**Hand-over after the customer visit**

The customer is a small maker of dispensing equipment who sells through dealers. The end users glue small housings and plastic cards that are laid on a table by hand, never twice in the same place. They need a benchtop glue dispensing machine with a camera: it finds each part and lays the bead where the part really lies.

- Volume 200 a year. Dealers will list it at about €7,000, so it may cost €3,000 to build, screen included.
- Working area 300 x 300 mm with 100 mm of vertical stroke; 400 mm/s on the level, 200 mm/s vertically.
- The camera should find parts over the whole working area.
- Work from 2 mm cards to boxes 120 mm tall, with the usual 13 mm needle.
- 8 kg on the table, 3 kg of tools on the head.
- The needle returns to a taught point within 0.05 mm.
- Syringes are standard 30 cc with Luer lock, 25 to 26 mm outside, and are changed without a tool. The needle must not drip between beads.
- Machine, screen and keyboard share a bench 1,200 mm wide and 800 mm deep, with a shelf 800 mm above it. Two people carry the machine: 60 kg at most.
- Supply 230 V, 350 W, and shop air at 5 bar. Indoor use; mains and boards protected to IP20.
- Glue gets spilt and operators lean on things. Neither may foul the guides.
- A stop button at the front cuts motor power, and the needle must not fall when power goes.
- Dealers' fitters work on the end user's bench. They must reach all the electrics with the machine standing on its feet.

**Design reasoning**

**What each axis has to move**

I budget 2.8 kg for the table and its carriage, so with 8 kg of work the fore-and-aft axis (Y) moves 10.8 kg. The head, with its vertical drive, comes to about 7.6 kg, and 10.6 kg with 3 kg of tools; the cross axis (X) moves that. The vertical axis (Z) lifts 5.6 kg, or 55 N. These masses are estimates until the first machine is weighed.

**The table moves, the bridge stands**

A moving bridge over a fixed table would be shorter. But columns, beam, rails and motor add about 9 kg to the loaded head, and 52 N then gives 2.7 m/s². The loaded table gets 52 / 10.8 = 4.8 m/s² from the same motor. A moving table sweeps 600 mm, which an 800 mm bench allows, so the bridge is fixed.

**Belts on the level, a screw upright**

A 10 mm lead screw would turn at 2,400 rpm for 400 mm/s, where a stepper has little torque left. A 24-tooth pulley of 3 mm pitch moves 72 mm a turn and needs 333 rpm. The 57 mm stepper holds 1.2 N m. I count on half of that when moving: 0.6 N m / 11.46 mm = 52 N. Servos would be quicker, but the cost aim rules them out.

Z gets a 12 x 10 ball screw at 1,200 rpm. With a third of the holding torque and 90% efficiency it lifts 2π x 0.4 x 0.9 / 0.010 = 226 N against 55 N. A ball screw runs back under load, so the motor has a spring-applied brake of 0.5 N m. The load turns it with 55 x 0.010 / 2π = 0.09 N m.

If a loaded table runs into its polyurethane buffer at full speed with the motor still pushing at 105 N, it squeezes the buffer by 4.5 mm. Nothing else meets within 8 mm.

**One bed for two axes**

X and Y use the same rails, motor, belt, idler and aluminium section, sawn to 460 mm for the beam and 547 mm for the Y bed. Beds milled from plate would need no die, but far more cutting. One die for both keeps the cost down, and milling is left for the rail seats, a notch in one leg, and holes.

Each axis has two 15 mm miniature rails with four ball blocks. On X, the carriage runs 69 mm to the left of the head's centre, behind the needle. That offset alone loads the left and right pairs of blocks with 104 N x 69 / 48 = 150 N. With the weight itself and its lever to the front added, a block bears about 0.2 kN, which is small against the static rating of some 5 kN for this size.

**A bridge that can be squared**

The columns are aluminium plate, 20 mm thick, pocketed to a 6 mm web. In steel the pair would weigh about 7.5 kg more. Taken as fixed at both ends over 319 mm, with 35,400 mm⁴ each, they give 2 x 12EI/L³ = 1,800 N/mm, so the head's 52 N sways them by 0.03 mm while it accelerates.

Machining every face to make X square to Y would be costly. The M6 beam bolts have 0.3 mm of play each way instead. The fitter squares the beam, tightens the bolts, then drills and reams the dowel holes through columns and beam.

**A head that fits under the shelf**

The screw's end stands at 687 mm. A motor in line above it, with 21 mm of shaft and 81 mm of motor and brake, would reach 789 mm before any cover, and the shelf is at 800 mm. So the motor hangs behind the screw, over the beam, and drives it by a short 1:1 belt. The housing ends at 694 mm.

**From a 2 mm card to a 120 mm box**

Clearing a box and touching a card takes about 120 mm of needle height, but the stroke is 100 mm. A longer Z would raise the head. Instead the syringe holder slides 45 mm down a keyed slot and is locked by a knurled nut. With the holder up, the tip works from 140 to 40 mm above the table; with it down, from 95 mm to 5 mm below the surface.

The syringe stands in a seat, and a thumb screw presses it into a V. At rest a 3/2 valve joins it to a vacuum ejector, which draws the drop back.

**Glue and hands**

A 114 mm wide steel cover runs over the Y drive from end to end, above a 112 mm opening in the deck. The carriage passes beneath it and carries the table on two risers outside it, so drips land on cover and deck. Bellows would collect glue and wear.

The upper ear of the X carriage runs in a slot 11.8 mm wide, whose ends stay 25 mm clear of it up to the point where the carriage meets its buffer.

**Electrics, leads and air**

All boards, supplies and the valve sit on one tray in the floor. The deck's opening runs out at the rear, so shell and deck draw off forward and leave the tray open from above, except in the middle, where the controller lies under the Y bed. Screwed straight to the tray, the supplies would be held from below and the controller by screws under the bed, and changing one would mean tipping the machine. So the two supplies share a 3 mm plate, the controller has another, and four screws hold each plate from above, beside the bed. Once the supplies are out, the controller slides to the left: it has to go 137 mm to clear the bed, and 154 mm are free. Leads to the head rise between the right column and its cover and cross in a drag chain of 50 mm bend radius. Camera lead, light lead and air tube then hang in a loose loop to the tools. The stop button's two contacts hold one relay each, and either relay cuts the 36 V motor rail and the brake's supply.

**Making and building 200 a year**

Moulds would not pay at this number. The covers are 1.5 to 2 mm sheet, laser cut and bent, which asks for plain bends and reliefs at the corners. Seats and carriages are milled aluminium with few set-ups. Rails, screw, motors, camera and controls are bought.

The frame comes first, then the Y axis, the bridge, the Z unit built on the bench, the tray and its wiring, the covers, the tools, and last the table.

**Check against the brief**

- Working area, stroke and speeds: met for the needle, at 300 x 300 x 100 mm and 400 and 200 mm/s by calculation.
- Camera over the whole area: missed. It sits 58 mm right of the needle and 8 mm ahead, so its axis covers 242 x 292 mm. Full cover by the axis needs 58 mm more X travel, 8 mm more Y travel and a wider bridge. The machine must grow by this; the bench has the room, but weight and cost rise.
- Work of 2 to 120 mm: met for the needle, but moving the holder means setting the tip's height again. For the camera, to be tested: the lens must be refocused, and a 120 mm box comes within 135 mm of it. Few 35 mm lenses focus so near without a spacer ring, so lens and ring must be settled before release.
- 8 kg and 3 kg: met by the drives. Before friction, 52 N brings either level axis to 400 mm/s in 17 mm, and Z has 226 N for 55 N.
- 0.05 mm return: to be tested. The motor's field yields like a spring of 1,200 N mm x 50 / 11.46² = 460 N/mm, so each 10 N of friction shifts a belt axis by about 0.02 mm, before any belt stretch. Column sway may show in fast corners. The home switches' scatter counts too, as the axes home after each opening of the guard.
- Syringe change without a tool: met. Barrels of 25 to 26 mm: met, as the clamp's window is 26.4 mm across. No drip: to be tested with real glues.
- Bench and shelf: met without the guard. With screen and keyboard it is about 980 mm wide over the feet; it is 695 mm deep over stop button and regulator, and 694 mm high. The added travel makes that about 1,040 mm wide and 703 mm deep. Room for the guard is to be checked: it must clear the lead loop, which swings out past the right column, and open under the shelf.
- 60 kg: to be checked. The budget was 46 kg with the screen; the pieces add up to nearer 49 kg for the machine alone. That leaves 11 kg for the guard and the added travel, neither of them drawn yet. To be weighed.
- 350 W: met on estimate. 36 V x 6 A and 32 W of logic, at 85% efficiency, make about 290 W. That leaves 60 W for the screen, on its own cord.
- 5 bar: met by the regulator (6 bar) and the fittings (10 bar); the ratings of valve, ejector, coupler and syringe are to be confirmed.
- IP20 for mains and boards: met only as drawn; the widest gap into the base, at the floor's front corners, is 11.9 mm, and a 12.5 mm ball must stay out. Bending and fitting can use up the difference, so the floor's corner radius must go from 25 to 15 mm, which makes the gap 10.5 mm.
- Spills: met for drips from above on table, cover and deck. Glue that runs down the cover's sides is to be tested, as the deck's opening begins only 1 mm inside them. So is glue spilt on the bridge, whose slot is open above the X carriage. If any reaches a rail, the opening must be narrowed or the slot covered.
- Leaning: met for 80 N on the cover's centre line, where it sags 1.2 of its 1.5 mm clearance. Missed at its edges, where the same push also twists it by at least 0.6 mm and brings it down on the carriage. It must be of 3 mm sheet instead of 2 mm, which keeps sag and twist together to about 1.2 mm; this is to be tested. The brief names no force, so the customer must say how hard a hand leans.
- Stop and falling needle: met by layout for the stop, missed for the needle if the Z belt breaks; the circuit is tested on every machine. The brake sits on the motor, so it holds the needle only while the Z belt is whole. It must act on the screw itself; where it fits in the head has to be worked out.
- Service on its feet: met by layout. With about 0.6 m free in front, and the table pushed out of the way by hand, drivers, board and valve are open from above. The supplies lift out on their plate, and the controller follows to the left on its own. Its plugs lie at most 46 mm in from the sides of the bed.
- Cost: not costed, so the €3,000 isn't shown; parts, labour and screen must be priced before release. Steppers, the shared bed section, sheet covers and squaring at assembly serve it.

Two weak spots remain for the risk assessment. The work space has no guard, and a 25 mm gap under the bridge leaves the X carriage within a finger's reach. A clear guard must close off both at front, sides and rear, come off ahead of shell and deck for service, and drop the two stop relays when it is opened; each change of work then costs a reset and homing.

The model that follows still lacks five changes, and all of them hold up its release: the guard and the brake on the screw because someone could be hurt, the camera's travel because the customer can't do without it, the thicker Y cover and the floor's tighter corners because the brief isn't met without them.

design.py (build123d, millimetres) builds the pieces and their assembly, and ends with product, the parts list, where each made piece names the folder of its shop programs. Its other words: bodies: what moves as one, the first standing still; joins: how the copies of a body hold; joints: a tree, each at 0 in the pose drawn; stops: copies that meet at the end of a range; loops: pins that close a linkage; couples: gears, screws, belts and cables; cables: drawn only; order: each copy with the way it comes from, and how far; show: about six seconds of the product at work; beside: lies by the product; carries: the load of its use; yearly: how many are made in a year; spec: the ratings, loads, sizes and flows of such a product; drives: what moves each axis; tools: tool points with their payload; tolerances: datums, sizes and fits that matter, by piece. Part 1 of 4:

FILE: design.py
"""Benchtop vision glue dispenser: fixed bridge, moving table, 300 x 300 x 100 of travel."""

import math
from functools import cache

from build123d import *


# ---------------------------------------------------------------- sizes
# The origin lies on the bench, under the middle of the bridge's front face.
T = 1.5  # sheet of the covers
BEND = 1.5  # its inside radius on the brake
HALF = 270  # half the width of base and bridge
INNER = 230  # half the clear width between the columns
FRONT, REAR = -472, 160
BASE_Z = 33  # underside of shell and floor
FLOOR_Z = BASE_Z + T
RIM_Z = 160
DECK_Z = RIM_Z - T
FRAME_Z = DECK_Z - T

# Shell, deck and panels
BROW_Z, SLOPE = 90, 52  # top of the front wall; angle of the control panel
KNEE_R, CORNER_R = 25, 25
RIM_W, LIP, WINDOW_R = 26, 10, 28
DECK_HALF, DECK_TOE = 250, 3
DECK_LIP = 12  # stiffens the control panel against a blow on the stop button
DECK_OPENING = 112  # under the Y cover, and open at the rear, so that the deck draws off forward for service
VENT_Y, VENT_Z, VENT_ROWS, VENT_COUNT = -225, 102.5, 5, 5
VENT_L, VENT_W, VENT_PITCH, VENT_RISE = 42, 4, 49, 10
RECESS_HALF, RECESS_Z, RECESS_DEEP = 150, 71, 10
PORT_Y, PORT_Z = FRONT + RECESS_DEEP, 53
DSUB_X, ROCKER_X = (-108, -46), 87
DSUB_CUT, DSUB_POSTS = (19, 10.5), 25  # DE-9 and DE-15 to DIN 41652
ROCKER_CUT = (30.2, 22.2)
KNOCKOUTS = [(25, 47, 23), (128, 26, 15)]  # x, width, height
BUTTON_X0, BUTTON_PITCH, BUTTON_UP = -82, 70, 41
BUTTON_HOLE = 22.3  # IEC 60947-5-1, 22 mm
SHELL_SCREWS = [(-59, 48), (-299, 48)]
DECK_EDGE_SCREWS = [(s * 237, y) for s in (-1, 1) for y in (-351, -181, -21)]

# Base frame
FRAME_T, FRAME_FRONT, FRAME_FLANGE, FLANGE_END = 3, -400, 264, -8
WEB_X = INNER - FRAME_T
FRAME_WINDOWS, FRAME_WINDOW = [(y, 100) for y in (-310, -195, -80)], (100, 76)
CROSS_Y, CROSS_T, CROSS_Z = (-387, 20, 110), 20, 97
CROSS_BOLT_Z = (52, 82)
CROSS_NOTCH, CROSS_WINDOW, CROSS_WINDOW_AT = (72, 37), (95, 38), (117.5, 66)
DECK_POST_X, DECK_POST_H = 94, 60
DECK_POSTS = [(s * DECK_POST_X, y) for s in (-1, 1) for y in CROSS_Y[::2]]
BEARER_T, BEARER_Y, BEARER_Z, BEARER_SCREWS = 3, (-395, 100), 130, [(y, 137) for y in (-358, -148, 62)]
MOTOR_RELIEF = (62, 9.5)  # lets the Y motor out downward
FLOOR_LIP, FLOOR_CROSS_X = 58, 195
FLOOR_FRAME_SCREWS = [(s * 245, y) for s in (-1, 1) for y in (-330, -180, -30)]
FLOOR_CROSS_SCREWS = [(s * FLOOR_CROSS_X, y) for s in (-1, 1) for y in CROSS_Y[1:]]
TRAY_T, TRAY_GAP, TRAY_REAR_X = 3, 1, 140
TRAY_Z = FLOOR_Z - TRAY_T
TRAY_EDGE = [(209, -392), (209, -355), (215, -345), (215, -28), (155, -28), (155, 60), (130, 85), (130, 109)]  # its right half, clear of the feet
TRAY_SCREWS = [(s * x, y) for s in (-1, 1) for x, y in zip((FLOOR_CROSS_X, TRAY_REAR_X), CROSS_Y)]
FRONT_FEET = [(s * 250, -372) for s in (-1, 1)]
REAR_FOOT_X = 180
REAR_FEET = [(s * REAR_FOOT_X, CROSS_Y[2]) for s in (-1, 1)]
FOOT_D, FOOT_PAD, FOOT_RIM, FOOT_TOP, FOOT_STUD = 76, 10, 18, 24, 52
REAR_FLANGE, REAR_LIP, REAR_SCREWS = 26, 10, [(146, 60), (146, 130)]
FAN_AT, FAN_S, FAN_T, FAN_P = (-105, 95), 80, 25, 71.5
INLET_AT, INLET_CUT, INLET_SCREWS = (-185, 112), (27.5, 32), 40  # IEC 60320 C14
VIDEO_AT, USB_AT, USB_CUT, USB_SCREWS = (-20, 67), (22, 67), (15, 17), 28
REGULATOR_AT, REGULATOR_SCREWS, AIR_HOLE_AT, AIR_GROMMET = (185, 80), 22, (125, 80), (20, 15)
EJECTOR_AT, EJECTOR_SCREWS, EJECTOR_HOLE = (110, 52), 30, 16

# Electrics on the tray
MOTOR_SUPPLY_AT, MOTOR_SUPPLY, MOTOR_SUPPLY_HOLES = (-156, -140), (215, 115, 30), (150, 50)
LOGIC_SUPPLY_AT, LOGIC_SUPPLY, LOGIC_SUPPLY_HOLES = (-166, -322), (99, 82, 30), (74, 62)
CONTROLLER_AT, CONTROLLER, CONTROLLER_HOLES = (0, -130), (120, 170, 45), (100, 182)
LIFT_T, LIFT_R, LIFT_HOLE = 3, 3, 11  # supplies and controller stand on plates that come off the tray from above; heads and nuts under these sink into holes in it
LIFT_Z = FLOOR_Z + LIFT_T
SUPPLY_PLATE_AT, SUPPLY_PLATE, SUPPLY_PLATE_SPOTS = (-146, -201), (124, 342), [(-91, -50), (-91, -230), (-117, -362), (-200, -260)]
CONTROLLER_PLATE, CONTROLLER_PLATE_SPOTS = (146, 194), [(s * 68, y) for s in (-1, 1) for y in (-221, -39)]  # its screws are reached beside the Y bed
DRIVER_X, DRIVER_Y, DRIVER, DRIVER_HOLES = (100, 140, 180), -166, (34, 102, 76), 112
VALVE_AT, VALVE_HOLES = (135, -45), [(-17.5, -9), (17.5, -9)]
FLOOR_EARTHS, REAR_EARTH_AT, SHELL_EARTH_AT, DECK_EARTH_AT = [(-205, 138), (225, -428)], (-205, 75), (225, 62), (228, 64)
BOARD_AT, BOARD, BOARD_R, BOARD_Z = (134, -304), (150, 120, 1.6), 3, TRAY_Z + 10
BOARD_HOLES = [(0, 0), *[(s * x, y) for s in (-1, 1) for x, y in ((70, 55), (62, -55))]]
BOARD_PLUGS = {
    "24 V": (-66, 0), "36 V": (-66, 38), "controller": (-5, -32), "buttons": (-30, -52), "stop": (5, -52),
    "driver Y": (-44, 51), "driver X": (-17, 51), "driver Z": (10, 51), "valve": (32, 51), "fan": (43, 51), "light": (54, 51),
    "brake": (66, 36), "home Z": (66, 21), "home X": (66, 5), "home Y": (66, -11),
}

# Belt axis, the same for X and Y: x along the travel, y across, z up from the rail seat
TRAVEL, OVERRUN = 300, 5
BED_HALF, BED_TOP, BED_BACK, BED_LEG, BED_LEG_IN = 58, 2, -14.5, -47, 43.5
CHANNEL_HALF, CHANNEL_Z = 16, -6.5
RAIL_OFF, RAIL_L, SEAT_L, SEAT_W = 33, 430, 440, 16
RAIL_15 = dict(w=15, h=10, waist=12.6, pitch=40, top=16, gap=4, block=(42.1, 32), steel=26.7, holes=(20, 25), deep=4)
RAIL_12 = dict(w=12, h=8, waist=10, pitch=25, top=13, gap=3, block=(34.7, 27), steel=21.7, holes=(15, 20), deep=3.5)
RAIL_SINK, BLOCK_OFF = 4.5, 24
CARRIAGE, CARRIAGE_Z = (100, 154, 8), RAIL_15["top"]
CARRIAGE_TOP = CARRIAGE_Z + CARRIAGE[2]
ARM_OFF, RISER_SCREW, DOWEL_D, DOWEL_GRIP = 71, 33, 4, 0.02
DOWEL_FLOAT, DOWEL_PLAY = 1, 0.03  # along and across the slot that takes the second dowel of a pair
BELT_PITCH, BELT_W, BELT_BACK, BELT_LAND, BELT_TOOTH = 3, 15, 0.8, 0.4, 1.1  # HTD 3M
PULLEY_TEETH, PULLEY_FLANGE, PULLEY_HUB = 24, (26, 1.2), (16, 7.5)
PULLEY_R = PULLEY_TEETH * BELT_PITCH / (2 * math.pi)
PULLEY_X, BELT_Z = 198, 5
MOTOR_S, MOTOR_L, MOTOR_P, MOTOR_PILOT, MOTOR_SHAFT = 56.4, 56, 47.14, 38.1, (8, 21)  # NEMA 23
MOTOR_CAPS, MOTOR_LEAD = (5, 14), 47.5
ANCHOR_HALF, ANCHOR_BACK, ANCHOR_LOW, ANCHOR_TEETH = 21, -3, -3, 14
ANCHOR_FACE, ANCHOR_GROOVE, TONGUE_HALF, TONGUE_Z = 11.05, (2, 1.2), 8, (15.5, 23.5)
ANCHOR_SCREWS, CLAMP_SCREWS = [(-14, 3), (14, 3)], [(-3.5, 19.5), (3.5, 19.5)]
CLAMP_Y, CLAMP_T = PULLEY_R + BELT_BACK, 2
IDLER_SLOT, SLIDER, JACK_X, JACK_BLOCK, JACK_SCREWS, JACK_Z = 17, (24, 24, 8), 175, (10, 30, 10), 10, -4.5
NOTCH_X, NOTCH_W = 182, 52  # in one leg: a key reaches the belt's tensioner through it, and the head's leads leave the bridge
STOP_X, STOP, STOP_SCREWS, BUFFER_Z = 225, (10, 92, 25), 39.5, 20
BUFFER = (10, 15)  # 130 N/mm: it stops the loaded table from full speed in 4.5, and has 8 before anything else meets
HOME_X, HOME_Y, HOME_SCREWS = -217, 48, 8
FLAG_T, FLAG_REACH, FLAG_DROP, FLAG_FOOT, FLAG_HOLES = 1, 11, 15.5, (18, 8), (7.5, 14)

# Y axis and table
TABLE_Y, Y_SEAT_Z = -118, CROSS_Z - BED_LEG
TABLE, TABLE_R, TABLE_Z = (300, 300, 8), 8, 197
TABLE_SCREW_X, TABLE_SCREW_Y = 65, (-50, 0, 50)
FIXTURE_HOLES = [(sx * x, sy * y) for x, y in ((60, 90), (90, 25), (90, 70), (90, 110)) for sx in (-1, 1) for sy in (-1, 1)]
RISER_L, RISER_IN = 120, 59
RISER_H = TABLE_Z - TABLE[2] - Y_SEAT_Z - CARRIAGE_TOP
BED_BOLT_OFF, BED_DOWEL_OFF, BED_DOWEL = 51, 6.5, (3, 12)
COVER_HALF, COVER_Z, COVER_Y, COVER_R, COVER_SKIRT = 57, 180, (-400, 151), 8, 10.5
COVER_SCREWS = [(-40, 165), (40, 165)]
COVER_T = 2  # it spans the whole travel, and bears a leaning hand
POST, POST_SCREWS, POST_Z = (90, 12, 24), 25, Y_SEAT_Z + BED_TOP
CARD, CARD_OFF = (82, 56, 2), 35

# Bridge and X axis
BRIDGE_Z, BRIDGE_UNDER, BRIDGE_DEEP, BRIDGE_R = 510, 387, 130, 26
X_SEAT_Y, BEAM_Z = T + BED_TOP + STOP[2], BRIDGE_Z - T - BED_HALF
COLUMN_T, COLUMN_TOP = 20, 507
COLUMN_X = INNER + COLUMN_T / 2
COLUMN_POCKET, COLUMN_WEB = (16, 114, 96, 385), 6
COLUMN_WINDOW, TRIM = (32, 98, 100, 152), (1, 3.5)  # leaves room for the wall and lips of the edge trim in the frame
SPACERS, SPACER_H = [(y, z) for y in (9, 121) for z in (200, 370)], 18  # back the bridge cover's sides
LOW_WINDOW, HIGH_WINDOW, HOME_HOLE = (36, 94, 104, 148), (80, 114, 420, 490), (24, 500)
BEAM_BOLTS = [(s * y, z) for s in (-1, 1) for y, z in ((31, -7), (49.5, -38))]
BEAM_DOWELS, COLUMN_DOWELS, BIG_DOWEL = [(s * 49.5, -21) for s in (-1, 1)], [(y, 67) for y in CROSS_Y[1:]], (6, 32)
FRONT_SCREW_Z, BACK_SCREW_Z = 330, (70, 280, 497)
BACK_RELIEF = 4  # the back plate comes off past the rear panel's flanges and screws
COVER_FOOT_Y = (45, 85)
SLOT_W, FINGER_GAP = 11.8, 25  # the carriage's slot is narrower than a finger, and its ends stay clear to ISO 13854
TOP_SCREWS = [(-120, 70.5), (60, 70.5)]
GROMMET_AT, GROMMET = (NOTCH_X, 68), (40, 32)
EAR, EAR_X, EAR_SCREWS, EAR_ROOT, EAR_R = 43, -40.5, 27, 54, 7  # the X carriage reaches past the front plate by two ears
ARM_W, ARM_END, ARM_FLANGE, ARM_R, ARM_PLATE_SCREW = 12, 18, 13, 4.5, 10

# Drag chain
LINK_P, LINK_H, LINK_W, LINK_WALL, LINK_PIN, LINK_BEND = 26, 18, 44, 2, 6, 33
CHAIN_Y, CHAIN_R, CHAIN_START, CHAIN_END = 44, 50.2, 130, -64
CHAIN_Z = BRIDGE_Z + LINK_H / 2
CHAIN_TOP = CHAIN_Z + 2 * CHAIN_R
LINKS, LYING = 20, 6  # all links; those that never leave the bridge
CHAIN_FOOT_SCREWS = [(CHAIN_START + 16, CHAIN_Y + s * 8) for s in (-1, 1)]
CHAIN_HANGERS, HANGER_H = [(-38, CHAIN_Y + s * 12) for s in (-1, 1)], 25

# Z unit
Z_TRAVEL = 100
HOOD_HALF, HOOD_DEEP, HOOD_Z, HOOD_R, HOOD_LOW = 48, 68, 694, 13.5, 360
HOOD_STEPS = ((48, 553), (-16, 533))
HOOD_IN, HOOD_ROOM = HOOD_HALF - T, HOOD_DEEP - T
HOOD_NOTCH = (20.5, 608, 633)
TOOL_GROMMET_AT, TOOL_GROMMET = (3, 585), (32, 25)  # the camera lead's moulded plug goes through it
GREASE_Z, GREASE_HOLE = 550, 20  # with the slide down, screw and rails are greased through it
SPINE_HALF, HEAD_FRONT = HOOD_IN - 0.3, 3 - HOOD_ROOM  # room for the hood's coat, and for the beads in its seams
CHEEK_SCREW_Z, HOOD_SCREW_X, BACK_SCREW_X = (405, 490), 14, 30
SPINE_BACK, SPINE_FRONT, SPINE_TOP, Z_SEAT_Y = -16, -28, 656, -26
SPINE_MID = (SPINE_BACK + SPINE_FRONT) / 2
Z_RAIL_X, Z_RAIL_Z, Z_RAIL_L, Z_SEAT = 30, 505, 250, (13, 260)
Z_BLOCK_Z = (510, 599)
SCREW_Y, SCREW_D, SCREW_LEAD = -44, 12, 10
SCREW_TOP, SCREW_LOW, JOURNAL, DRIVE_END, TAIL = 640, 372, (10, 25), (8, 22), (8, 10)
NUT_BODY, NUT_FLANGE, NUT_PCD = (24, 30), (40, 10, 30), 32
NUT_FLOAT = 0.2  # all round the nut: it is run up to the fixed bearings, which centre it, before its screws are tightened
TOP_BLOCK_Z, TOP_BLOCK_HALF, TOP_BOLT_X, TOP_DOWEL_X = 635, 43, 30, 38.5
FOOT_BLOCK_HALF, FOOT_BOLT_X, FOOT_DOWEL_X, BLOCK_DOWEL_IN = 31, 22, 12, 6
FIXED_BEARING, LOOSE_BEARING, IDLER_BEARING = (10, 26, 8, 15.1), (8, 22, 7, 12.5), (8, 16, 10, 10.6)  # 7000, 608, a pair of 688
SHIM = (19, 0.5)  # DIN 988, 19 x 26; chosen in steps of 0.1 so that the head plate nips the outer rings
HEAD_T, HEAD_BLOCK_SCREWS, HEAD_SPINE_SCREWS = 8, [(-20, -58), (20, -58)], [(-18, SPINE_MID), (18, SPINE_MID)]
HEAD_TOP = SPINE_TOP + HEAD_T
Z_BELT_W, Z_BELT_SPAN, Z_MOTOR_X, Z_BELT_Z = 9, 76.5, 14, 672.5
Z_MOTOR_SLOT, Z_SLOT_OFF = 9, -2.5  # the motor slides 7 in, so that the belt goes over the flanges, and 2 out
Z_BELT_TURN = math.degrees(math.acos(Z_MOTOR_X / Z_BELT_SPAN))
Z_MOTOR_Y = SCREW_Y + Z_BELT_SPAN * math.sin(math.radians(Z_BELT_TURN))
BRAKE = (46, 25)
SLIDE_HALF, SLIDE_Z, SLIDE_FRONT = 45, (492, 617), -61
SLIDE_BACK = Z_SEAT_Y - RAIL_12["top"]
BOSS_HALF, BOSS_BACK, BOSS_Z, GROOVE_Y = 16, -29, 582, -57
LEG_W, LEG_Z, LEG_R, RIB_TOP, RIB_ROOM = 12, 389, 7, 470, 1.5
TOOL_SCREW_Z, TOOL_DOWEL_Z, TOOL_DOWEL_IN, TOOL_DOWEL_ROOM = (396, 463), 430, 8, 4.5
Z_BUFFER, FOOT_BUFFER_AT, TOP_BUFFER_AT = (15, 15), (-20, -52), (-32, -52)  # 295 N/mm: the drive's peak force squeezes one by 2.3
Z_HOME_AT, Z_HOME_STEP, Z_HOME_HOLE = (32, -56, 639), 25, (41, 633)  # set back: the nut's flange meets the top block before the flag meets anything

# Tools
PLATE_X, PLATE_Z, PLATE_BACK, PLATE_FACE, PLATE_R = (-95, 55), (360, 580), -72, -80, 4
SPARE_HOLES = [(x, z) for x in (-20, -2) for z in (470, 485)]
CAMERA_AT, CAMERA_Z, CAMERA = (-11, -126), 513, (29, 29, 42)
CAMERA_MOUNT_W, CAMERA_MOUNT_SCREWS, CAMERA_SCREWS = 38, [(-12, 10), (12, 32)], [(0, 10), (0, 32)]
LENS_D, LENS_L, C_MOUNT = 30, 61, 25.4  # C-mount, 1 inch x 32
LENS_LOCKS, LENS_LOCK, PLUG_LOCKS, PLUG_LOCK = (-23, -33), (4, 7), 20, (4, 10)
LOCK_THREAD = (2, 3, 0.4)  # M2: size, length, pitch
LIGHT, LIGHT_Z = (44, 88, 44), 362
LIGHT_TOP = LIGHT_Z + LIGHT[2]
LIGHT_MOUNT, LIGHT_MOUNT_SCREWS, LIGHT_SCREWS = (54, 18, 45), [(-20.5, 31), (20.5, 31)], 10
NEEDLE_AT, BARREL_D, BARREL_Z, SYRINGE_TOP, LUER_Z = (-69, TABLE_Y), 25.5, 384, 485, 364  # 30 cc barrel, Luer lock to ISO 80369-7
LUER_D, BARREL_CONE, HUB_Z, CANNULA = 10, 3, LUER_Z - 14, 13  # the usual half-inch tip
NEEDLE_Z = HUB_Z - CANNULA
CARRIAGE_X = NEEDLE_AT[0]  # the X carriage runs behind the needle, so that the stroke covers the table
X_RANGE = [s * TRAVEL / 2 - CARRIAGE_X for s in (-1, 1)]
HOLDER, HOLDER_Z, HOLDER_CHAMFER, HOLDER_SCREW_Z = (42, 6, 89), 362, 8, 413
HOLDER_SET, KEY_W, KEY_L, KEY_H, KEY_PLAY = 45, 8, 20, 5, 0.05  # the holder is set down along a slot, to suit tip and work
GRIP_T, GRIP_HALF, GRIP_NOSE, GRIP_SCREW = 10, 17, 22, 10
VEE, VEE_R = 26.4, 10  # a square window on its corner takes barrels of 25 to 26
GRIP_Z, SEAT_H = HOLDER_Z + HOLDER[2] - GRIP_T, BARREL_Z - HOLDER_Z - 0.5  # the barrel stands on its cone, clear of the seat's top
SEAT_BORE, SEAT_MOUTH = LUER_D + 0.1, LUER_D + 2 * (BARREL_CONE - 0.5)
COUPLER_AT, COUPLER_LEAN, TIE_Z = (-37, -135, 548), 10, 557

# Beside the machine
MONITOR_AT, MONITOR, MONITOR_Z, MONITOR_LEAN = (502, -112), (386, 30, 232), 44, 5
KEYBOARD_AT, KEYBOARD, MOUSE_AT = (432, -292), (300, 116), (614, -292)

# Bought parts
BUTTON_BEZEL, BUTTON_CAP, BUTTON_DEEP, BUTTON_TRAVEL = (27, 2.2), 18, 37, 3
STOP_GUARD, STOP_HEAD, STOP_DEEP, STOP_TRAVEL = (56, 16), (34, 22, 36), 47, 5  # head: across, underside, top
ROCKER_RIM, ROCKER_DEEP, ROCKER_TILT, ROCKER_TABS = (32, 25, 2.2), 26, 8, [(x, y) for x in (0, 10) for y in (-5.5, 5.5)]
SWITCH, SWITCH_FOOT, SWITCH_SLOT = (12, 13.4, 12), 2.5, 5
TERMINAL_PITCH, TERMINAL_DEEP, TERMINAL_H = 9.5, 17, 17
UNIT_FLANGE, VALVE, REGULATOR, FITTING_H = 2, (44, 27, 18), (40, 40, 36), 16.7
EJECTOR, EJECTOR_KNOB, TEE = (44, 24, 28), (12, 14), (20, 14)  # tee: half its run, height of the run
THUMB_SCREW, KNURLED_NUT, LARGE_WASHER = (16, 3.5, 9.5, 12), (16, 4, 9.2), (4.3, 12, 1)  # M4 to DIN 464, DIN 466 and ISO 7093
INLET_DEEP, SOCKET_DEEP, RING_T = 32, 14, 0.8
STUD_WASHER = (6.4, 12, 1.6)  # ISO 7089 M6, a seat for the ring round a weld stud's flange
WELD_STUD, WASHER_T, LOCK_WASHER_T = (5.5, 1, 10), 0.8, 0.5  # ISO 13918 PT M4: flange, its height, length
BARREL_EARS, ADAPTER_TOP, NIPPLE_TOP, PLUG_H, COUPLER = (52, 3), 496, 512, 40, (14, 48, 65)

PITCH = {3: 0.5, 4: 0.7, 5: 0.8, 6: 1, 8: 1.25, 10: 1.5}
CORE = {3: 2.5, 4: 3.3, 5: 4.2, 6: 5, 8: 6.8, 10: 8.5}
CLEAR = {3: 3.4, 4: 4.5, 5: 5.5, 6: 6.6, 8: 9, 10: 11}
HEAD_ROOM = {3: 6.5, 4: 8, 5: 9.5}
SUNK_HEAD = 2.24  # across, per unit of thread, ISO 10642
CLINCH = {3: (4.2, 6.3, 1.5), 4: (5.4, 7.9, 2)}  # hole, body, height
POINT = math.tan(math.radians(20))  # a 140 degree drill's point, per unit of radius
LEAD_IN = 0.5
UP = (Align.CENTER, Align.CENTER, Align.MIN)
DOWN = (Align.CENTER, Align.CENTER, Align.MAX)

PANEL = Location((0, FRONT, BROW_Z), (SLOPE, 0, 0))  # the rim's sloping face: y runs up the slope
Y_AXIS = Location((0, TABLE_Y, Y_SEAT_Z), (0, 0, -90))
X_AXIS = Location((0, X_SEAT_Y, BEAM_Z), (90, 0, 0))


# ---------------------------------------------------------------- features
def spots(side, level, points):
    """Places on the face that looks toward side; the points give the two other coordinates, in the order x, y, z."""
    axis = "XYZ".index(side[1])
    way = [int(side[0] + "1") * (k == axis) for k in range(3)]
    return [Plane((*p[:axis], level, *p[axis:]), (0, 1, 0) if axis == 0 else (1, 0, 0), way).location for p in points]


def grid(dx, dy, x=0, y=0):
    return [(x + sx * dx / 2, y + sy * dy / 2) for sx in (-1, 1) for sy in (-1, 1)]


def pair(dx, x=0, y=0):
    return [(x - dx / 2, y), (x + dx / 2, y)]


def block(x0, x1, y0, y1, z0, z1, mode=Mode.ADD):
    with Locations(((x0 + x1) / 2, (y0 + y1) / 2, (z0 + z1) / 2)):
        Box(abs(x1 - x0), abs(y1 - y0), abs(z1 - z0), mode=mode)


@cache
def turned(*profile):
    """A solid of revolution about z, from (radius, z) corners."""
    with BuildPart() as part:
        with BuildSketch(Plane.XZ):
            Polygon(*profile, align=None)
        revolve(axis=Axis.Z)
    return part.part


def sink(places, *profile):
    cutter = turned((0, 0), *profile)
    with Locations(*places):
        add(cutter, mode=Mode.SUBTRACT)


def drill(places, d, depth):
    sink(places, (d / 2, 0), (d / 2, -depth), (0, -depth))


def tap(places, size, depth):
    """A blind thread, drilled three pitches deeper."""
    r, floor = CORE[size] / 2, depth + 3 * PITCH[size]
    sink(places, (size / 2, 0), (size / 2, -depth), (r, -depth), (r, -floor), (0, -floor - r * POINT))


def counterbore(places, size, head, depth):
    r, room = CLEAR[size] / 2, HEAD_ROOM[size] / 2
    sink(places, (room, 0), (room, -head), (r, -head), (r, -depth), (0, -depth))


def countersink(places, size, depth):
    r, room = CLEAR[size] / 2, SUNK_HEAD * size / 2
    sink(places, (room, 0), (r, r - room), (r, -depth), (0, -depth))


def seat(places, d, depth, beyond=0, led_in=True):
    """A reamed or bored hole with its lead-in; a blind one is drilled on beyond the reamer."""
    r = d / 2
    mouth = [(r + LEAD_IN, 0), (r, -LEAD_IN)] if led_in else [(r, 0)]
    end = [(r - 0.1, -depth), (r - 0.1, -depth - beyond), (0, -depth - beyond - (r - 0.1) * POINT)] if beyond else [(0, -depth)]
    sink(places, *mouth, (r, -depth), *end)


def dowel_pair(places, depth, beyond=0):
    """A reamed hole for the first dowel, and for the second a slot that points at the first."""
    hole, slot = places
    seat([hole], DOWEL_D, depth, beyond)
    face = Plane(slot.position, slot.position - hole.position, Plane(slot).z_dir)
    with BuildSketch(face) as outline:
        SlotCenterToCenter(DOWEL_FLOAT, DOWEL_D + DOWEL_PLAY)
    extrude(outline.sketch, amount=-depth, mode=Mode.SUBTRACT)
    chamfer(edges(Select.LAST).group_by(Axis(face.origin, face.z_dir))[-1], LEAD_IN)


def window(plane, x0, x1, y0, y1, r, depth):
    with BuildSketch(plane) as outline:
        with Locations(((x0 + x1) / 2, (y0 + y1) / 2)):
            RectangleRounded(abs(x1 - x0), abs(y1 - y0), r)
    extrude(outline.sketch, amount=depth, mode=Mode.SUBTRACT)


def folded(plane, line, radii, t=T):
    """The section of a bent sheet: line is one face, the metal lies on its left, and the radii are inside radii."""
    face = [Vector(p) for p in line]
    ways = [(b - a).normalized() for a, b in zip(face, face[1:])]
    left = [Vector(-w.Y, w.X) for w in ways]
    other = [p + (a + b) * (t / (1 + a.dot(b))) for p, a, b in zip(face, [left[0], *left], [*left, left[-1]])]
    with BuildSketch(plane) as section:
        Polygon(*face, *reversed(other), align=None)
        for k, r in enumerate(radii, 1):
            inner, outer = (other[k], face[k]) if ways[k - 1].cross(ways[k]).Z > 0 else (face[k], other[k])
            fillet(section.vertices().sort_by_distance(inner)[0], r)
            fillet(section.vertices().sort_by_distance(outer)[0], r + t)
    return section.sketch


def across(y):
    """The plane of x and z at y; it extrudes toward the front."""
    return Plane.XZ.offset(-y)


# ---------------------------------------------------------------- base covers
RISE = math.tan(math.radians(SLOPE))


def brow(depth, toe=0):
    """Knee and lower end of a line that runs depth below the rim's top."""
    low = (PANEL * Pos(0, toe, -depth)).position
    return [(low.Y + (RIM_Z - depth - low.Z) / RISE, RIM_Z - depth), (low.Y, low.Z)]


def skirt_top(angle):
    """Height of the skirt under the rim, angle degrees round the corner from the front."""
    a, (y, z) = math.radians(angle), brow(T)[1]
    return z + RISE * (CORNER_R * (1 - math.cos(a)) - (y - FRONT) * math.sin(a) ** 2)


def vent_slots():
    slots, span = [], (VENT_COUNT - 1) * VENT_PITCH + VENT_L
    for row in range(VENT_ROWS):
        z, count = VENT_Z + (row - (VENT_ROWS - 1) / 2) * VENT_RISE, VENT_COUNT + (row + 1) % 2
        for k in range(count):
            mid = (k - (count - 1) / 2) * VENT_PITCH
            a, b = max(mid - VENT_L / 2, -span / 2), min(mid + VENT_L / 2, span / 2)
            slots.append((VENT_Y + (a + b) / 2, z, b - a))
    return slots


def make_skirt():
    centre = Vector(HALF - CORNER_R, FRONT + CORNER_R)
    with BuildPart() as corner:
        with Locations((centre.X, centre.Y, BASE_Z)):
            Cylinder(CORNER_R, RIM_Z - BASE_Z, align=UP)
            Cylinder(CORNER_R - T, RIM_Z - BASE_Z, align=UP, mode=Mode.SUBTRACT)
        block(centre.X, HALF + 1, FRONT - 1, centre.Y, 0, RIM_Z, Mode.INTERSECT)
        for angle in range(-15, 106, 15):
            out = Vector(1, 0).rotate(Axis.Z, angle - 90)
            with BuildSketch(Plane(centre + Vector(0, 0, skirt_top(angle)), out, out.cross(Vector(0, 0, 1)))):
                with Locations((CORNER_R, 0)):
                    Rectangle(10, RIM_Z, align=(Align.CENTER, Align.MIN))
        loft(mode=Mode.SUBTRACT)
    with BuildPart() as skirt:
        knee = brow(T)[0]
        with BuildSketch(Plane.YZ.offset(HALF - T)) as side:
            Polygon((centre.Y, BASE_Z), (0, BASE_Z), (0, DECK_Z), knee, (centre.Y, skirt_top(90)), align=None)
            fillet(side.vertices().sort_by_distance(knee)[0], KNEE_R - T)
            for y, z, length in vent_slots():
                with Locations((y, z)):
                    SlotOverall(length, VENT_W, mode=Mode.SUBTRACT)
            with Locations(*SHELL_SCREWS):
                Circle(CLEAR[4] / 2, mode=Mode.SUBTRACT)
        extrude(amount=T)
        add(corner.part)
        mirror(about=Plane.YZ)
        block(-centre.X, centre.X, FRONT, FRONT + T, BASE_Z, skirt_top(0))
        block(-RECESS_HALF, RECESS_HALF, FRONT, FRONT + T, BASE_Z, RECESS_Z, Mode.SUBTRACT)
    return skirt.part


def make_rim():
    clear, reach = HALF - RIM_W, CORNER_R / math.cos(math.radians(SLOPE))
    with BuildPart() as rim:
        extrude(folded(Plane.YZ.offset(-HALF), [(0, RIM_Z), *brow(0)], [KNEE_R - T]), amount=2 * HALF, dir=(1, 0, 0))
        block(-clear, clear, brow(0)[0][0] - KNEE_R, 1, RIM_Z - 2 * KNEE_R, RIM_Z + 1, Mode.SUBTRACT)
        with BuildSketch(Plane(PANEL)):
            with Locations((0, LIP)):
                RectangleRounded(2 * clear, 4 * WINDOW_R, WINDOW_R, align=(Align.CENTER, Align.MIN))
        extrude(amount=2 * T, both=True, mode=Mode.SUBTRACT)
        with BuildSketch(Plane(PANEL)):
            with Locations((HALF - CORNER_R, reach)):
                Rectangle(2 * CORNER_R, 2 * reach, align=(Align.MIN, Align.MAX))
                Ellipse(CORNER_R, reach, mode=Mode.SUBTRACT)
            mirror(about=Plane.YZ)
        extrude(amount=2 * T, both=True, mode=Mode.SUBTRACT)
    return rim.part


def dsub_cutout(x, z):
    with Locations((x, z)):
        RectangleRounded(*DSUB_CUT, 2)
    with Locations(*pair(DSUB_POSTS, x, z)):
        Circle(1.6)


def make_port_panel():
    wall, back, flat = FRONT + T, PORT_Y + T, RECESS_HALF - BEND
    with BuildPart() as panel:
        side = [(-RECESS_HALF, wall), (-RECESS_HALF, PORT_Y), (RECESS_HALF, PORT_Y), (RECESS_HALF, wall)]
        extrude(folded(Plane.XY.offset(BASE_Z), side, [BEND, BEND]), amount=RECESS_Z - BEND - T - BASE_Z, dir=(0, 0, 1))
        top = [(wall, RECESS_Z), (PORT_Y, RECESS_Z), (PORT_Y, BASE_Z)]
        extrude(folded(Plane.YZ.offset(-flat), top, [BEND]), amount=2 * flat, dir=(1, 0, 0))
        with BuildSketch(across(back)):
            for x, w, h in KNOCKOUTS:
                with Locations((x, PORT_Z)):
                    Rectangle(w, h)
                    Rectangle(w - 2 * T, h - 2 * T, mode=Mode.SUBTRACT)
                    Rectangle(2, h, mode=Mode.SUBTRACT)
                    Rectangle(w, 2, mode=Mode.SUBTRACT)
            with Locations((ROCKER_X, PORT_Z)):
                Rectangle(*ROCKER_CUT)
            for x in DSUB_X:
                dsub_cutout(x, PORT_Z)
        extrude(amount=T, mode=Mode.SUBTRACT)
    return panel.part


BUTTONS = [PANEL * Pos(BUTTON_X0 + k * BUTTON_PITCH, BUTTON_UP, -T) for k in range(5)]
POST_Y = (COVER_Y[0] + COVER_T + POST[1] / 2, COVER_Y[1] - COVER_T - POST[1] / 2)


def make_deck():
    with BuildPart() as deck:
        line = [(REAR, DECK_Z), *brow(T, DECK_TOE), brow(T + DECK_LIP, DECK_TOE)[1]]
        extrude(folded(Plane.YZ.offset(-DECK_HALF), line, [KNEE_R - 2 * T, BEND]), amount=2 * DECK_HALF, dir=(1, 0, 0))
        for s in (-1, 1):
            block(s * (INNER - 0.5), s * HALF, -0.5, REAR, FRAME_Z, DECK_Z, Mode.SUBTRACT)
        window(Plane.XY.offset(FRAME_Z), -DECK_OPENING / 2, DECK_OPENING / 2, COVER_Y[0] + T, 2 * REAR, 3, T)
        drill(spots("+Z", DECK_Z, DECK_EDGE_SCREWS), CLEAR[3], T)
        drill(spots("+Z", DECK_Z, DECK_POSTS), CLEAR[4], T)
        drill(BUTTONS, BUTTON_HOLE, T)
    return deck.part


def make_deck_bearer():
    """Stands on a side of the Y bed, and bears the edge of the deck's opening."""
    with BuildPart() as bearer:
        with BuildSketch(Plane.YZ):
            with Locations((BEARER_Y[0], BEARER_Z)):
                RectangleRounded(BEARER_Y[1] - BEARER_Y[0], FRAME_Z - BEARER_Z, 4, align=(Align.MIN, Align.MIN))
            with Locations(*BEARER_SCREWS):
                Circle(CLEAR[4] / 2, mode=Mode.SUBTRACT)
        extrude(amount=BEARER_T)
    return bearer.part


def make_y_cover():
    (front, rear), low, relief = COVER_Y, DECK_Z + 0.5, 2
    start, end = front + COVER_R + 5, rear - COVER_R - 5
    with BuildPart() as cover:
        ends = [(rear, low), (rear, COVER_Z), (front, COVER_Z), (front, low)]
        extrude(folded(Plane.YZ.offset(-COVER_HALF), ends, [COVER_R - COVER_T] * 2, COVER_T), amount=2 * COVER_HALF, dir=(1, 0, 0))
        for s in (-1, 1):
            block(s * (COVER_HALF - 2 * COVER_T - 1), s * COVER_HALF, start - relief, end + relief, COVER_Z - COVER_T, COVER_Z, Mode.SUBTRACT)
        side = [(COVER_HALF, COVER_Z - COVER_SKIRT), (COVER_HALF, COVER_Z)]
        extrude(folded(across(start), side + [(-x, z) for x, z in reversed(side)], [COVER_T] * 2, COVER_T), amount=end - start, dir=(0, 1, 0))
        drill(spots("-Y", front, COVER_SCREWS) + spots("+Y", rear, COVER_SCREWS), CLEAR[3], COVER_T)
    return cover.part


def make_cover_post():
    with BuildPart() as post:
        Box(*POST, align=UP)
        tap(spots("-Z", 0, pair(2 * POST_SCREWS)), 4, 10)
        drill(spots("-Y", -POST[1] / 2, [(x, z - POST_Z) for x, z in COVER_SCREWS]), 3, POST[1])
    return post.part


def make_rear_panel():
    edge, lip, top = INNER + T, INNER - 8, FRAME_Z - 0.5
    with BuildPart() as panel:
        line = [(edge, REAR - REAR_FLANGE), (edge, REAR), (-edge, REAR), (-edge, REAR - REAR_FLANGE)]
        extrude(folded(Plane.XY.offset(BASE_Z), line, [BEND] * 2), amount=top - BASE_Z, dir=(0, 0, 1))
        block(-lip - 2, lip + 2, REAR - T, REAR, top - 5, top, Mode.SUBTRACT)
        extrude(folded(Plane.YZ.offset(-lip), [(REAR, top - 5), (REAR, top), (REAR - REAR_LIP, top)], [BEND]), amount=2 * lip, dir=(1, 0, 0))
        with BuildSketch(across(REAR)):
            for k in range(-4, 5):
                with Locations((FAN_AT[0], FAN_AT[1] + 8 * k)):
                    SlotOverall(round(2 * math.sqrt(37**2 - (8 * k) ** 2)), 5)
            with Locations(*grid(FAN_P, FAN_P, *FAN_AT), *pair(REGULATOR_SCREWS, *REGULATOR_AT), *pair(EJECTOR_SCREWS, *EJECTOR_AT)):
                Circle(CLEAR[4] / 2)
            with Locations(INLET_AT):
                RectangleRounded(*INLET_CUT, 1.5)
            with Locations(USB_AT):
                Rectangle(*USB_CUT)
            with Locations(*pair(INLET_SCREWS, *INLET_AT), *pair(USB_SCREWS, *USB_AT)):
                Circle(CLEAR[3] / 2)
            with Locations(REAR_EARTH_AT):
                Circle(2)
            with Locations(AIR_HOLE_AT):
                Circle(AIR_GROMMET[0] / 2)
            with Locations(EJECTOR_AT):
                Circle(EJECTOR_HOLE / 2)
            dsub_cutout(*VIDEO_AT)
        extrude(amount=T, mode=Mode.SUBTRACT)
        drill(spots("+X", edge, REAR_SCREWS) + spots("-X", -edge, REAR_SCREWS), CLEAR[3], T)
    return panel.part


# ---------------------------------------------------------------- base frame
MOTOR_SUPPLY_SPOTS = grid(*MOTOR_SUPPLY_HOLES[::-1], *MOTOR_SUPPLY_AT)
LOGIC_SUPPLY_SPOTS = grid(*LOGIC_SUPPLY_HOLES[::-1], *LOGIC_SUPPLY_AT)
UNIT_SPOTS = [(x, DRIVER_Y + s * DRIVER_HOLES / 2) for x in DRIVER_X for s in (-1, 1)]
CONTROLLER_SPOTS = grid(*CONTROLLER_HOLES, *CONTROLLER_AT)
PLATE_SPOTS = SUPPLY_PLATE_SPOTS + CONTROLLER_PLATE_SPOTS
VALVE_SPOTS = [(VALVE_AT[0] + x, VALVE_AT[1] + y) for x, y in VALVE_HOLES]
BOARD_SPOTS = [(BOARD_AT[0] + x, BOARD_AT[1] + y) for x, y in BOARD_HOLES]


def tray_outline(gap):
    with BuildSketch(Plane.XY.offset(FLOOR_Z)) as outline:
        Polygon(*TRAY_EDGE, *[(-x, y) for x, y in reversed(TRAY_EDGE)], align=None)
        fillet(outline.vertices(), 4)
        if gap:
            offset(amount=gap)
    return outline.sketch


def make_tray():
    top = lambda points: spots("+Z", FLOOR_Z, points)
    with BuildPart() as tray:
        extrude(tray_outline(0), amount=TRAY_T, dir=(0, 0, -1))
        drill(top(TRAY_SCREWS), CLEAR[4], TRAY_T)
        drill(top(MOTOR_SUPPLY_SPOTS + LOGIC_SUPPLY_SPOTS + CONTROLLER_SPOTS), LIFT_HOLE, TRAY_T)
        drill(top(UNIT_SPOTS + VALVE_SPOTS + BOARD_SPOTS + PLATE_SPOTS), CLINCH[3][0], TRAY_T)
    return tray.part


def make_supply_plate():
    top = lambda points: spots("+Z", LIFT_Z, points)
    with BuildPart() as plate:
        slab(*SUPPLY_PLATE, LIFT_R, FLOOR_Z, LIFT_Z, at=SUPPLY_PLATE_AT)
        drill(top(MOTOR_SUPPLY_SPOTS), CLEAR[4], LIFT_T)
        drill(top(LOGIC_SUPPLY_SPOTS + SUPPLY_PLATE_SPOTS), CLEAR[3], LIFT_T)
    return plate.part


def make_controller_plate():
    top = lambda points: spots("+Z", LIFT_Z, points)
    with BuildPart() as plate:
        slab(*CONTROLLER_PLATE, LIFT_R, FLOOR_Z, LIFT_Z, at=CONTROLLER_AT)
        drill(top(CONTROLLER_SPOTS), CLINCH[3][0], LIFT_T)
        drill(top(CONTROLLER_PLATE_SPOTS), CLEAR[3], LIFT_T)
    return plate.part


def make_floor():
    edge = HALF - T
    with BuildPart() as floor:
        line = [(-edge, FLOOR_LIP), (-edge, BASE_Z), (edge, BASE_Z), (edge, FLOOR_LIP)]
        extrude(folded(across(FRAME_FRONT), line, [BEND] * 2), amount=FLANGE_END - FRAME_FRONT, dir=(0, 1, 0))
        with BuildSketch(Plane.XY.offset(BASE_Z)) as tongue:
            with Locations((0, FRAME_FRONT)):
                Rectangle(2 * FRAME_FLANGE, FRAME_FRONT - PORT_Y - 2, align=(Align.CENTER, Align.MAX))
            fillet(tongue.vertices().group_by(Axis.Y)[0], CORNER_R)
        extrude(amount=T)
        block(-INNER + 2, INNER - 2, FLANGE_END, REAR - T, BASE_Z, FLOOR_Z)
        fillet([floor.edges().filter_by(Axis.Z).sort_by_distance((s * (INNER - 2), FLANGE_END, BASE_Z))[0] for s in (-1, 1)], 6)
        top = lambda points: spots("+Z", FLOOR_Z, points)
        extrude(tray_outline(TRAY_GAP), amount=T, dir=(0, 0, -1), mode=Mode.SUBTRACT)
        drill(top(FLOOR_FRAME_SCREWS), CLEAR[3], T)
        drill(top(FLOOR_CROSS_SCREWS), CLEAR[4], T)
        drill(top(FLOOR_EARTHS), 4, T)
        drill(top(FRONT_FEET + REAR_FEET), CLEAR[10], T)
        drill(spots("+X", edge, SHELL_SCREWS) + spots("-X", -edge, SHELL_SCREWS), CLINCH[4][0], T)
    return floor.part


def make_right_frame():
    relief, end = 4, REAR - T - 2
    with BuildPart() as frame:
        line = [(FRAME_FLANGE, FRAME_Z), (WEB_X, FRAME_Z), (WEB_X, FLOOR_Z), (FRAME_FLANGE, FLOOR_Z)]
        extrude(folded(across(FRAME_FRONT), line, [FRAME_T] * 2, FRAME_T), amount=FLANGE_END - FRAME_FRONT, dir=(0, 1, 0))
        block(WEB_X, INNER, FLANGE_END, FLANGE_END + relief, FLOOR_Z + 8, FRAME_Z - 8)
        block(WEB_X, INNER, FLANGE_END + relief, end, FLOOR_Z, FRAME_Z)
        w, h = FRAME_WINDOW
        for y, z in FRAME_WINDOWS:
            window(Plane.YZ.offset(WEB_X), y - w / 2, y + w / 2, z - h / 2, z + h / 2, 10, FRAME_T)
        window(Plane.YZ.offset(WEB_X), *LOW_WINDOW, 7, FRAME_T)
        drill(spots("+X", INNER, [(y, z) for y in CROSS_Y for z in CROSS_BOLT_Z]), CLEAR[8], FRAME_T)
        drill(spots("+X", INNER, COLUMN_DOWELS), CLEAR[6], FRAME_T)
        drill(spots("+X", INNER, REAR_SCREWS), 3, FRAME_T)
        drill(spots("+Z", FRAME_Z, [p for p in DECK_EDGE_SCREWS if p[0] > 0]), 3, FRAME_T)
        drill(spots("-Z", FLOOR_Z, [p for p in FLOOR_FRAME_SCREWS if p[0] > 0]), 3, FRAME_T)
        drill(spots("-Z", FLOOR_Z, FRONT_FEET[1:]), CLEAR[10], FRAME_T)
    return frame.part


def make_left_frame():
    with BuildPart() as frame:
        mirror(make_right_frame(), about=Plane.YZ)
    return frame.part


def make_cross_member():
    h, (w, tall), (x, z) = CROSS_Z - FLOOR_Z, CROSS_WINDOW, CROSS_WINDOW_AT
    with BuildPart() as member:
        Box(2 * WEB_X, CROSS_T, h, align=UP)
        face = across(CROSS_T / 2)
        window(face, -CROSS_NOTCH[0] / 2, CROSS_NOTCH[0] / 2, h - CROSS_NOTCH[1], 2 * h, 7, CROSS_T)
        block(-MOTOR_RELIEF[0] / 2, MOTOR_RELIEF[0] / 2, -CROSS_T / 2, MOTOR_RELIEF[1] - CROSS_T / 2, 0, h, Mode.SUBTRACT)
        for s, side in ((-1, "-X"), (1, "+X")):
            window(face, s * x - w / 2, s * x + w / 2, z - FLOOR_Z - tall / 2, z - FLOOR_Z + tall / 2, 7, CROSS_T)
            tap(spots(side, s * WEB_X, [(0, bolt - FLOOR_Z) for bolt in CROSS_BOLT_Z]), 8, 20)
            seat(spots(side, s * WEB_X, [(0, COLUMN_DOWELS[0][1] - FLOOR_Z)]), BIG_DOWEL[0], 12.5, beyond=0.5)
        tap(spots("+Z", h, pair(2 * BED_BOLT_OFF)), 5, 13)
        seat(spots("+Z", h, [(BED_BOLT_OFF, BED_DOWEL_OFF)]), BED_DOWEL[0], BED_DOWEL[1] / 2 + 0.5, beyond=0.5)
        drill(spots("+Z", h, pair(2 * DECK_POST_X)), 4, CROSS_Z - z - tall / 2)
        tap(spots("-Z", 0, pair(2 * FLOOR_CROSS_X) + pair(2 * TRAY_REAR_X)), 4, 8.5)
        tap(spots("-Z", 0, pair(2 * REAR_FOOT_X)), 10, 21)
    return member.part


def make_board():
    with BuildPart() as board:
        with BuildSketch():
            RectangleRounded(*BOARD[:2], BOARD_R)
            with Locations(*BOARD_HOLES):
                Circle(1.6, mode=Mode.SUBTRACT)
        extrude(amount=BOARD[2])
    return board.part


# ---------------------------------------------------------------- belt axis
def rail_holes(length, size):
    count = int((length - 10) // size["pitch"]) + 1
    return [(k - (count - 1) / 2) * size["pitch"] for k in range(count)]


RAIL_SPOTS = [(x, s * RAIL_OFF) for s in (-1, 1) for x in rail_holes(RAIL_L, RAIL_15)]
BLOCK_SPOTS = grid(2 * BLOCK_OFF, 2 * RAIL_OFF)
BLOCK_SCREW_SPOTS = [p for x, y in BLOCK_SPOTS for p in grid(*RAIL_15["holes"], x, y)]
MOTOR_SPOTS = grid(MOTOR_P, MOTOR_P, -PULLEY_X)
STOP_SPOTS = grid(2 * STOP_X, 2 * STOP_SCREWS)
JACK_SPOTS = [(JACK_X, s * JACK_SCREWS) for s in (-1, 1)]
HOME_SPOTS = [(HOME_X, HOME_Y + s * HOME_SCREWS / 2) for s in (-1, 1)]
FLAG_SPOTS = [(HOME_Y + FLAG_T / 2 - y, CARRIAGE_Z + CARRIAGE[2] / 2) for y in FLAG_HOLES]
BED_ENDS = (TABLE_Y - COVER_Y[1] + COVER_T, TABLE_Y - COVER_Y[0] - COVER_T)
POST_SPOTS = [(TABLE_Y - y, s * POST_SCREWS) for y in POST_Y for s in (-1, 1)]
BED_DOWELS = [(TABLE_Y - y - BED_DOWEL_OFF, BED_BOLT_OFF) for y in CROSS_Y]
BED_BOLTS = [(TABLE_Y - y, s * BED_BOLT_OFF) for y in CROSS_Y for s in (-1, 1)]
BED_SECTION = [(CHANNEL_HALF, CHANNEL_Z), (CHANNEL_HALF, BED_TOP), (BED_HALF, BED_TOP), (BED_HALF, BED_LEG), (BED_LEG_IN, BED_LEG), (BED_LEG_IN, BED_BACK)]
BED_SECTION += [(-y, z) for y, z in reversed(BED_SECTION)]
BED_EDGE = 0.5


def bed_profile(start, end):
    """The extrusion that the Y bed and the beam are sawn from."""
    with BuildPart() as bar:
        with BuildSketch(Plane.YZ.offset(start)) as section:
            Polygon(*BED_SECTION, align=None)
            fillet(section.vertices(), BED_EDGE)
        extrude(amount=end - start, dir=(1, 0, 0))
    return bar.part


def axis_seats():
    """What both belt axes need of their bed. The outer wall of each seat is the rail's shoulder."""
    shoulder = RAIL_OFF + RAIL_15["w"] / 2
    for s in (-1, 1):
        window(Plane.XY, -SEAT_L / 2, SEAT_L / 2, s * shoulder, s * (shoulder - SEAT_W), 4.5, BED_TOP)
    tap(spots("+Z", 0, RAIL_SPOTS), 3, 8)
    tap(spots("+Z", BED_TOP, HOME_SPOTS), 3, 7)
    drill(spots("+Z", BED_TOP, STOP_SPOTS), CLEAR[4], BED_TOP - BED_BACK)
    seat(spots("-Z", BED_BACK, [(-PULLEY_X, 0)]), MOTOR_PILOT + 0.1, BED_TOP - BED_BACK)
    tap(spots("-Z", BED_BACK, MOTOR_SPOTS), 4, 8.5)
    drill(spots("-Z", BED_BACK, JACK_SPOTS), 4, CHANNEL_Z - BED_BACK)
    with BuildSketch(Plane.XY.offset(BED_BACK)) as slot:
        with Locations((PULLEY_X, 0)):
            SlotOverall(IDLER_SLOT, CLEAR[5])
    extrude(slot.sketch, amount=CHANNEL_Z - BED_BACK, mode=Mode.SUBTRACT)
    block(NOTCH_X - NOTCH_W / 2, NOTCH_X + NOTCH_W / 2, BED_LEG_IN - 2, BED_HALF, BED_LEG, BED_BACK, Mode.SUBTRACT)


def make_y_bed():
    bearer_screws = [(TABLE_Y - y, z - Y_SEAT_Z) for y, z in BEARER_SCREWS]
    with BuildPart() as bed:
        add(bed_profile(*BED_ENDS))
        axis_seats()
        counterbore(spots("+Z", BED_TOP, BED_BOLTS), 5, 9, BED_TOP - BED_LEG)
        seat(spots("-Z", BED_LEG, BED_DOWELS), BED_DOWEL[0] - DOWEL_GRIP, BED_DOWEL[1] / 2, beyond=0.5)
        drill(spots("+Z", BED_TOP, POST_SPOTS), CLEAR[4], BED_TOP - BED_BACK)
        tap(spots("+Y", BED_HALF, bearer_screws) + spots("-Y", -BED_HALF, bearer_screws), 4, 8.5)
    return bed.part


def make_beam():
    """Its dowel holes are drilled and reamed through the columns, once it is bolted square to Y."""
    on_top = lambda points: spots("+Y", BED_HALF, [(x, X_SEAT_Y - y) for x, y in points])
    with BuildPart() as beam:
        add(bed_profile(-INNER, INNER))
        axis_seats()
        tap(spots("+X", INNER, BEAM_BOLTS) + spots("-X", -INNER, BEAM_BOLTS), 6, 13)
        seat(spots("+X", INNER, BEAM_DOWELS) + spots("-X", -INNER, BEAM_DOWELS), BIG_DOWEL[0] - DOWEL_GRIP, 12.5, beyond=0.5, led_in=False)
        tap(on_top(TOP_SCREWS + CHAIN_FOOT_SCREWS), 3, 6.5)
    return beam.part


def carriage_seats():
    """What both carriages need for their blocks, belt anchor and flag."""
    counterbore(spots("+Z", CARRIAGE_TOP, BLOCK_SCREW_SPOTS), 3, 3.5, CARRIAGE[2])
    counterbore(spots("+Z", CARRIAGE_TOP, ANCHOR_SCREWS), 4, 4.5, CARRIAGE[2])
    window(Plane.XY.offset(CARRIAGE_Z), -TONGUE_HALF - 0.1, TONGUE_HALF + 0.1, ANCHOR_BACK - 4, CLAMP_Y + 8, 3.5, CARRIAGE[2])
    tap(spots("-X", -CARRIAGE[0] / 2, FLAG_SPOTS), 3, 6)

def make_carriage():
    with BuildPart() as carriage:
        with BuildSketch(Plane.XY.offset(CARRIAGE_Z)):
            RectangleRounded(*CARRIAGE[:2], 3)
        extrude(amount=CARRIAGE[2])
        carriage_seats()
        drill(spots("+Z", CARRIAGE_TOP, grid(2 * RISER_SCREW, 2 * ARM_OFF)), 4, CARRIAGE[2])
        seat(spots("+Z", CARRIAGE_TOP, [(0, -ARM_OFF), (0, ARM_OFF)]), DOWEL_D - DOWEL_GRIP, CARRIAGE[2])
    return carriage.part


EAR_DOWELS = [(EAR_X - CARRIAGE_X, s * ARM_OFF) for s in (-1, 1)]


def make_x_carriage():
    ears = EAR_X - CARRIAGE_X
    with BuildPart() as carriage:
        with BuildSketch(Plane.XY.offset(CARRIAGE_Z)) as outline:
            RectangleRounded(CARRIAGE[0], 2 * EAR_ROOT, 3)
            with Locations((ears, 0)):
                RectangleRounded(EAR, CARRIAGE[1], 3)
            fillet([outline.vertices().sort_by_distance((ears - EAR / 2, s * EAR_ROOT))[0] for s in (-1, 1)], EAR_R)
        extrude(amount=CARRIAGE[2])
        carriage_seats()
        drill(spots("+Z", CARRIAGE_TOP, grid(EAR_SCREWS, 2 * ARM_OFF, ears)), CLEAR[5], CARRIAGE[2])
        dowel_pair(spots("+Z", CARRIAGE_TOP, EAR_DOWELS), CARRIAGE[2])
    return carriage.part


ANCHOR_GROOVES = [(k - (ANCHOR_TEETH - 1) / 2) * BELT_PITCH for k in range(ANCHOR_TEETH)]
GROOVE_ENDS = (ANCHOR_LOW - 2, BELT_Z + BELT_W / 2 + 1)


def make_belt_anchor():
    with BuildPart() as anchor:
        block(-ANCHOR_HALF - 1, ANCHOR_HALF + 1, ANCHOR_BACK, ANCHOR_FACE, ANCHOR_LOW, CARRIAGE_Z)
        block(-TONGUE_HALF, TONGUE_HALF, ANCHOR_BACK, CLAMP_Y - 0.1, *TONGUE_Z)  # the clamp squeezes the belt before it meets the tongue
        with BuildSketch(across(ANCHOR_FACE)):
            with Locations(*[(x, sum(GROOVE_ENDS) / 2) for x in ANCHOR_GROOVES]):
                SlotCenterToCenter(GROOVE_ENDS[1] - GROOVE_ENDS[0], ANCHOR_GROOVE[0], rotation=90)
        extrude(amount=ANCHOR_GROOVE[1], mode=Mode.SUBTRACT)
        tap(spots("+Z", CARRIAGE_Z, ANCHOR_SCREWS), 4, 10)
        drill(spots("+Y", CLAMP_Y, CLAMP_SCREWS), 3, CLAMP_Y - ANCHOR_BACK)
    return anchor.part


def make_belt_clamp():
    with BuildPart() as clamp:
        with BuildSketch() as outline:
            Rectangle(2 * ANCHOR_HALF, BELT_W + 1)
            Rectangle(2 * TONGUE_HALF - 1, TONGUE_Z[1] - BELT_Z, align=(Align.CENTER, Align.MIN))
            fillet(outline.vertices(), 1)
            with Locations(*[(x, z - BELT_Z) for x, z in CLAMP_SCREWS]):
                Circle(CLEAR[3] / 2, mode=Mode.SUBTRACT)
        extrude(amount=CLAMP_T)
    return clamp.part


PIN_COLLAR, PIN_STEP, PIN_L = (14, 1.5), (10.4, -CHANNEL_Z), IDLER_BEARING[2] - CHANNEL_Z - 0.2
PIN_PROFILE = [(PIN_COLLAR[0] / 2, 0), (PIN_COLLAR[0] / 2, PIN_COLLAR[1]), (PIN_STEP[0] / 2, PIN_COLLAR[1]), (PIN_STEP[0] / 2, PIN_STEP[1]),
               (IDLER_BEARING[0] / 2, PIN_STEP[1]), (IDLER_BEARING[0] / 2, PIN_L - LEAD_IN), (IDLER_BEARING[0] / 2 - LEAD_IN, PIN_L)]


def make_idler_pin():
    with BuildPart() as pin:
        with BuildSketch(Plane.XZ):
            Polygon((2.5, 0), *PIN_PROFILE, (2.5, PIN_L), align=None)
        revolve(axis=Axis.Z)
    return pin.part


def make_idler_slider():
    with BuildPart() as slider:
        with BuildSketch():
            RectangleRounded(*SLIDER[:2], 2)
        extrude(amount=-SLIDER[2])
        drill([Location()], CLEAR[5], SLIDER[2])
    return slider.part


def make_jack_block():
    with BuildPart() as jack:
        Box(*JACK_BLOCK, align=DOWN)
        drill(spots("+Z", 0, [(0, y) for _, y in JACK_SPOTS]), CLEAR[4], JACK_BLOCK[2])
        drill(spots("+X", JACK_BLOCK[0] / 2, [(0, JACK_Z)]), 4, JACK_BLOCK[0])
    return jack.part


def make_end_stop():
    with BuildPart() as stop:
        Box(*STOP, align=UP)
        drill(spots("+Z", STOP[2], [(0, -STOP_SCREWS), (0, STOP_SCREWS)]), 4, STOP[2])
        drill(spots("+X", STOP[0] / 2, [(0, BUFFER_Z - BED_TOP)]), 4, STOP[0])
    return stop.part


def make_flag():
    """The foot lies on z = 0 and the blade stands on it, in the plane y = 0."""
    (length, w), h = FLAG_FOOT, FLAG_T / 2
    with BuildPart() as flag:
        extrude(folded(Plane.YZ.offset(-w / 2), [(length - h, 0), (-h, 0), (-h, FLAG_REACH)][::-1], [FLAG_T], FLAG_T), amount=w, dir=(1, 0, 0))
        block(w / 2, FLAG_DROP - w / 2, -h, h, 4, FLAG_REACH)
        drill(spots("+Z", FLAG_T, [(0, y - h) for y in FLAG_HOLES]), CLEAR[3], FLAG_T)
    return flag.part


# ---------------------------------------------------------------- table
def make_table_riser():
    with BuildPart() as riser:
        block(-RISER_L / 2, RISER_L / 2, RISER_IN - ARM_OFF, CARRIAGE[1] / 2 - ARM_OFF, 0, RISER_H)
        counterbore(spots("+Z", RISER_H, pair(2 * RISER_SCREW)), 4, 8, RISER_H)
        tap(spots("+Z", RISER_H, [(y, TABLE_SCREW_X - ARM_OFF) for y in TABLE_SCREW_Y]), 4, 10)
        seat(spots("-Z", 0, [(0, 0)]), DOWEL_D, 9, beyond=1)
    return riser.part


TABLE_SPOTS = [(s * TABLE_SCREW_X, y) for s in (-1, 1) for y in TABLE_SCREW_Y]


def make_table():
    with BuildPart() as table:
        with BuildSketch():
            RectangleRounded(*TABLE[:2], TABLE_R)
        extrude(amount=-TABLE[2])
        countersink(spots("+Z", 0, TABLE_SPOTS), 4, TABLE[2])
        drill(spots("+Z", 0, FIXTURE_HOLES), 4, TABLE[2])
    return table.part


# ---------------------------------------------------------------- bridge
COLUMN_BOLTS = [(y, z) for y in CROSS_Y[1:] for z in CROSS_BOLT_Z]
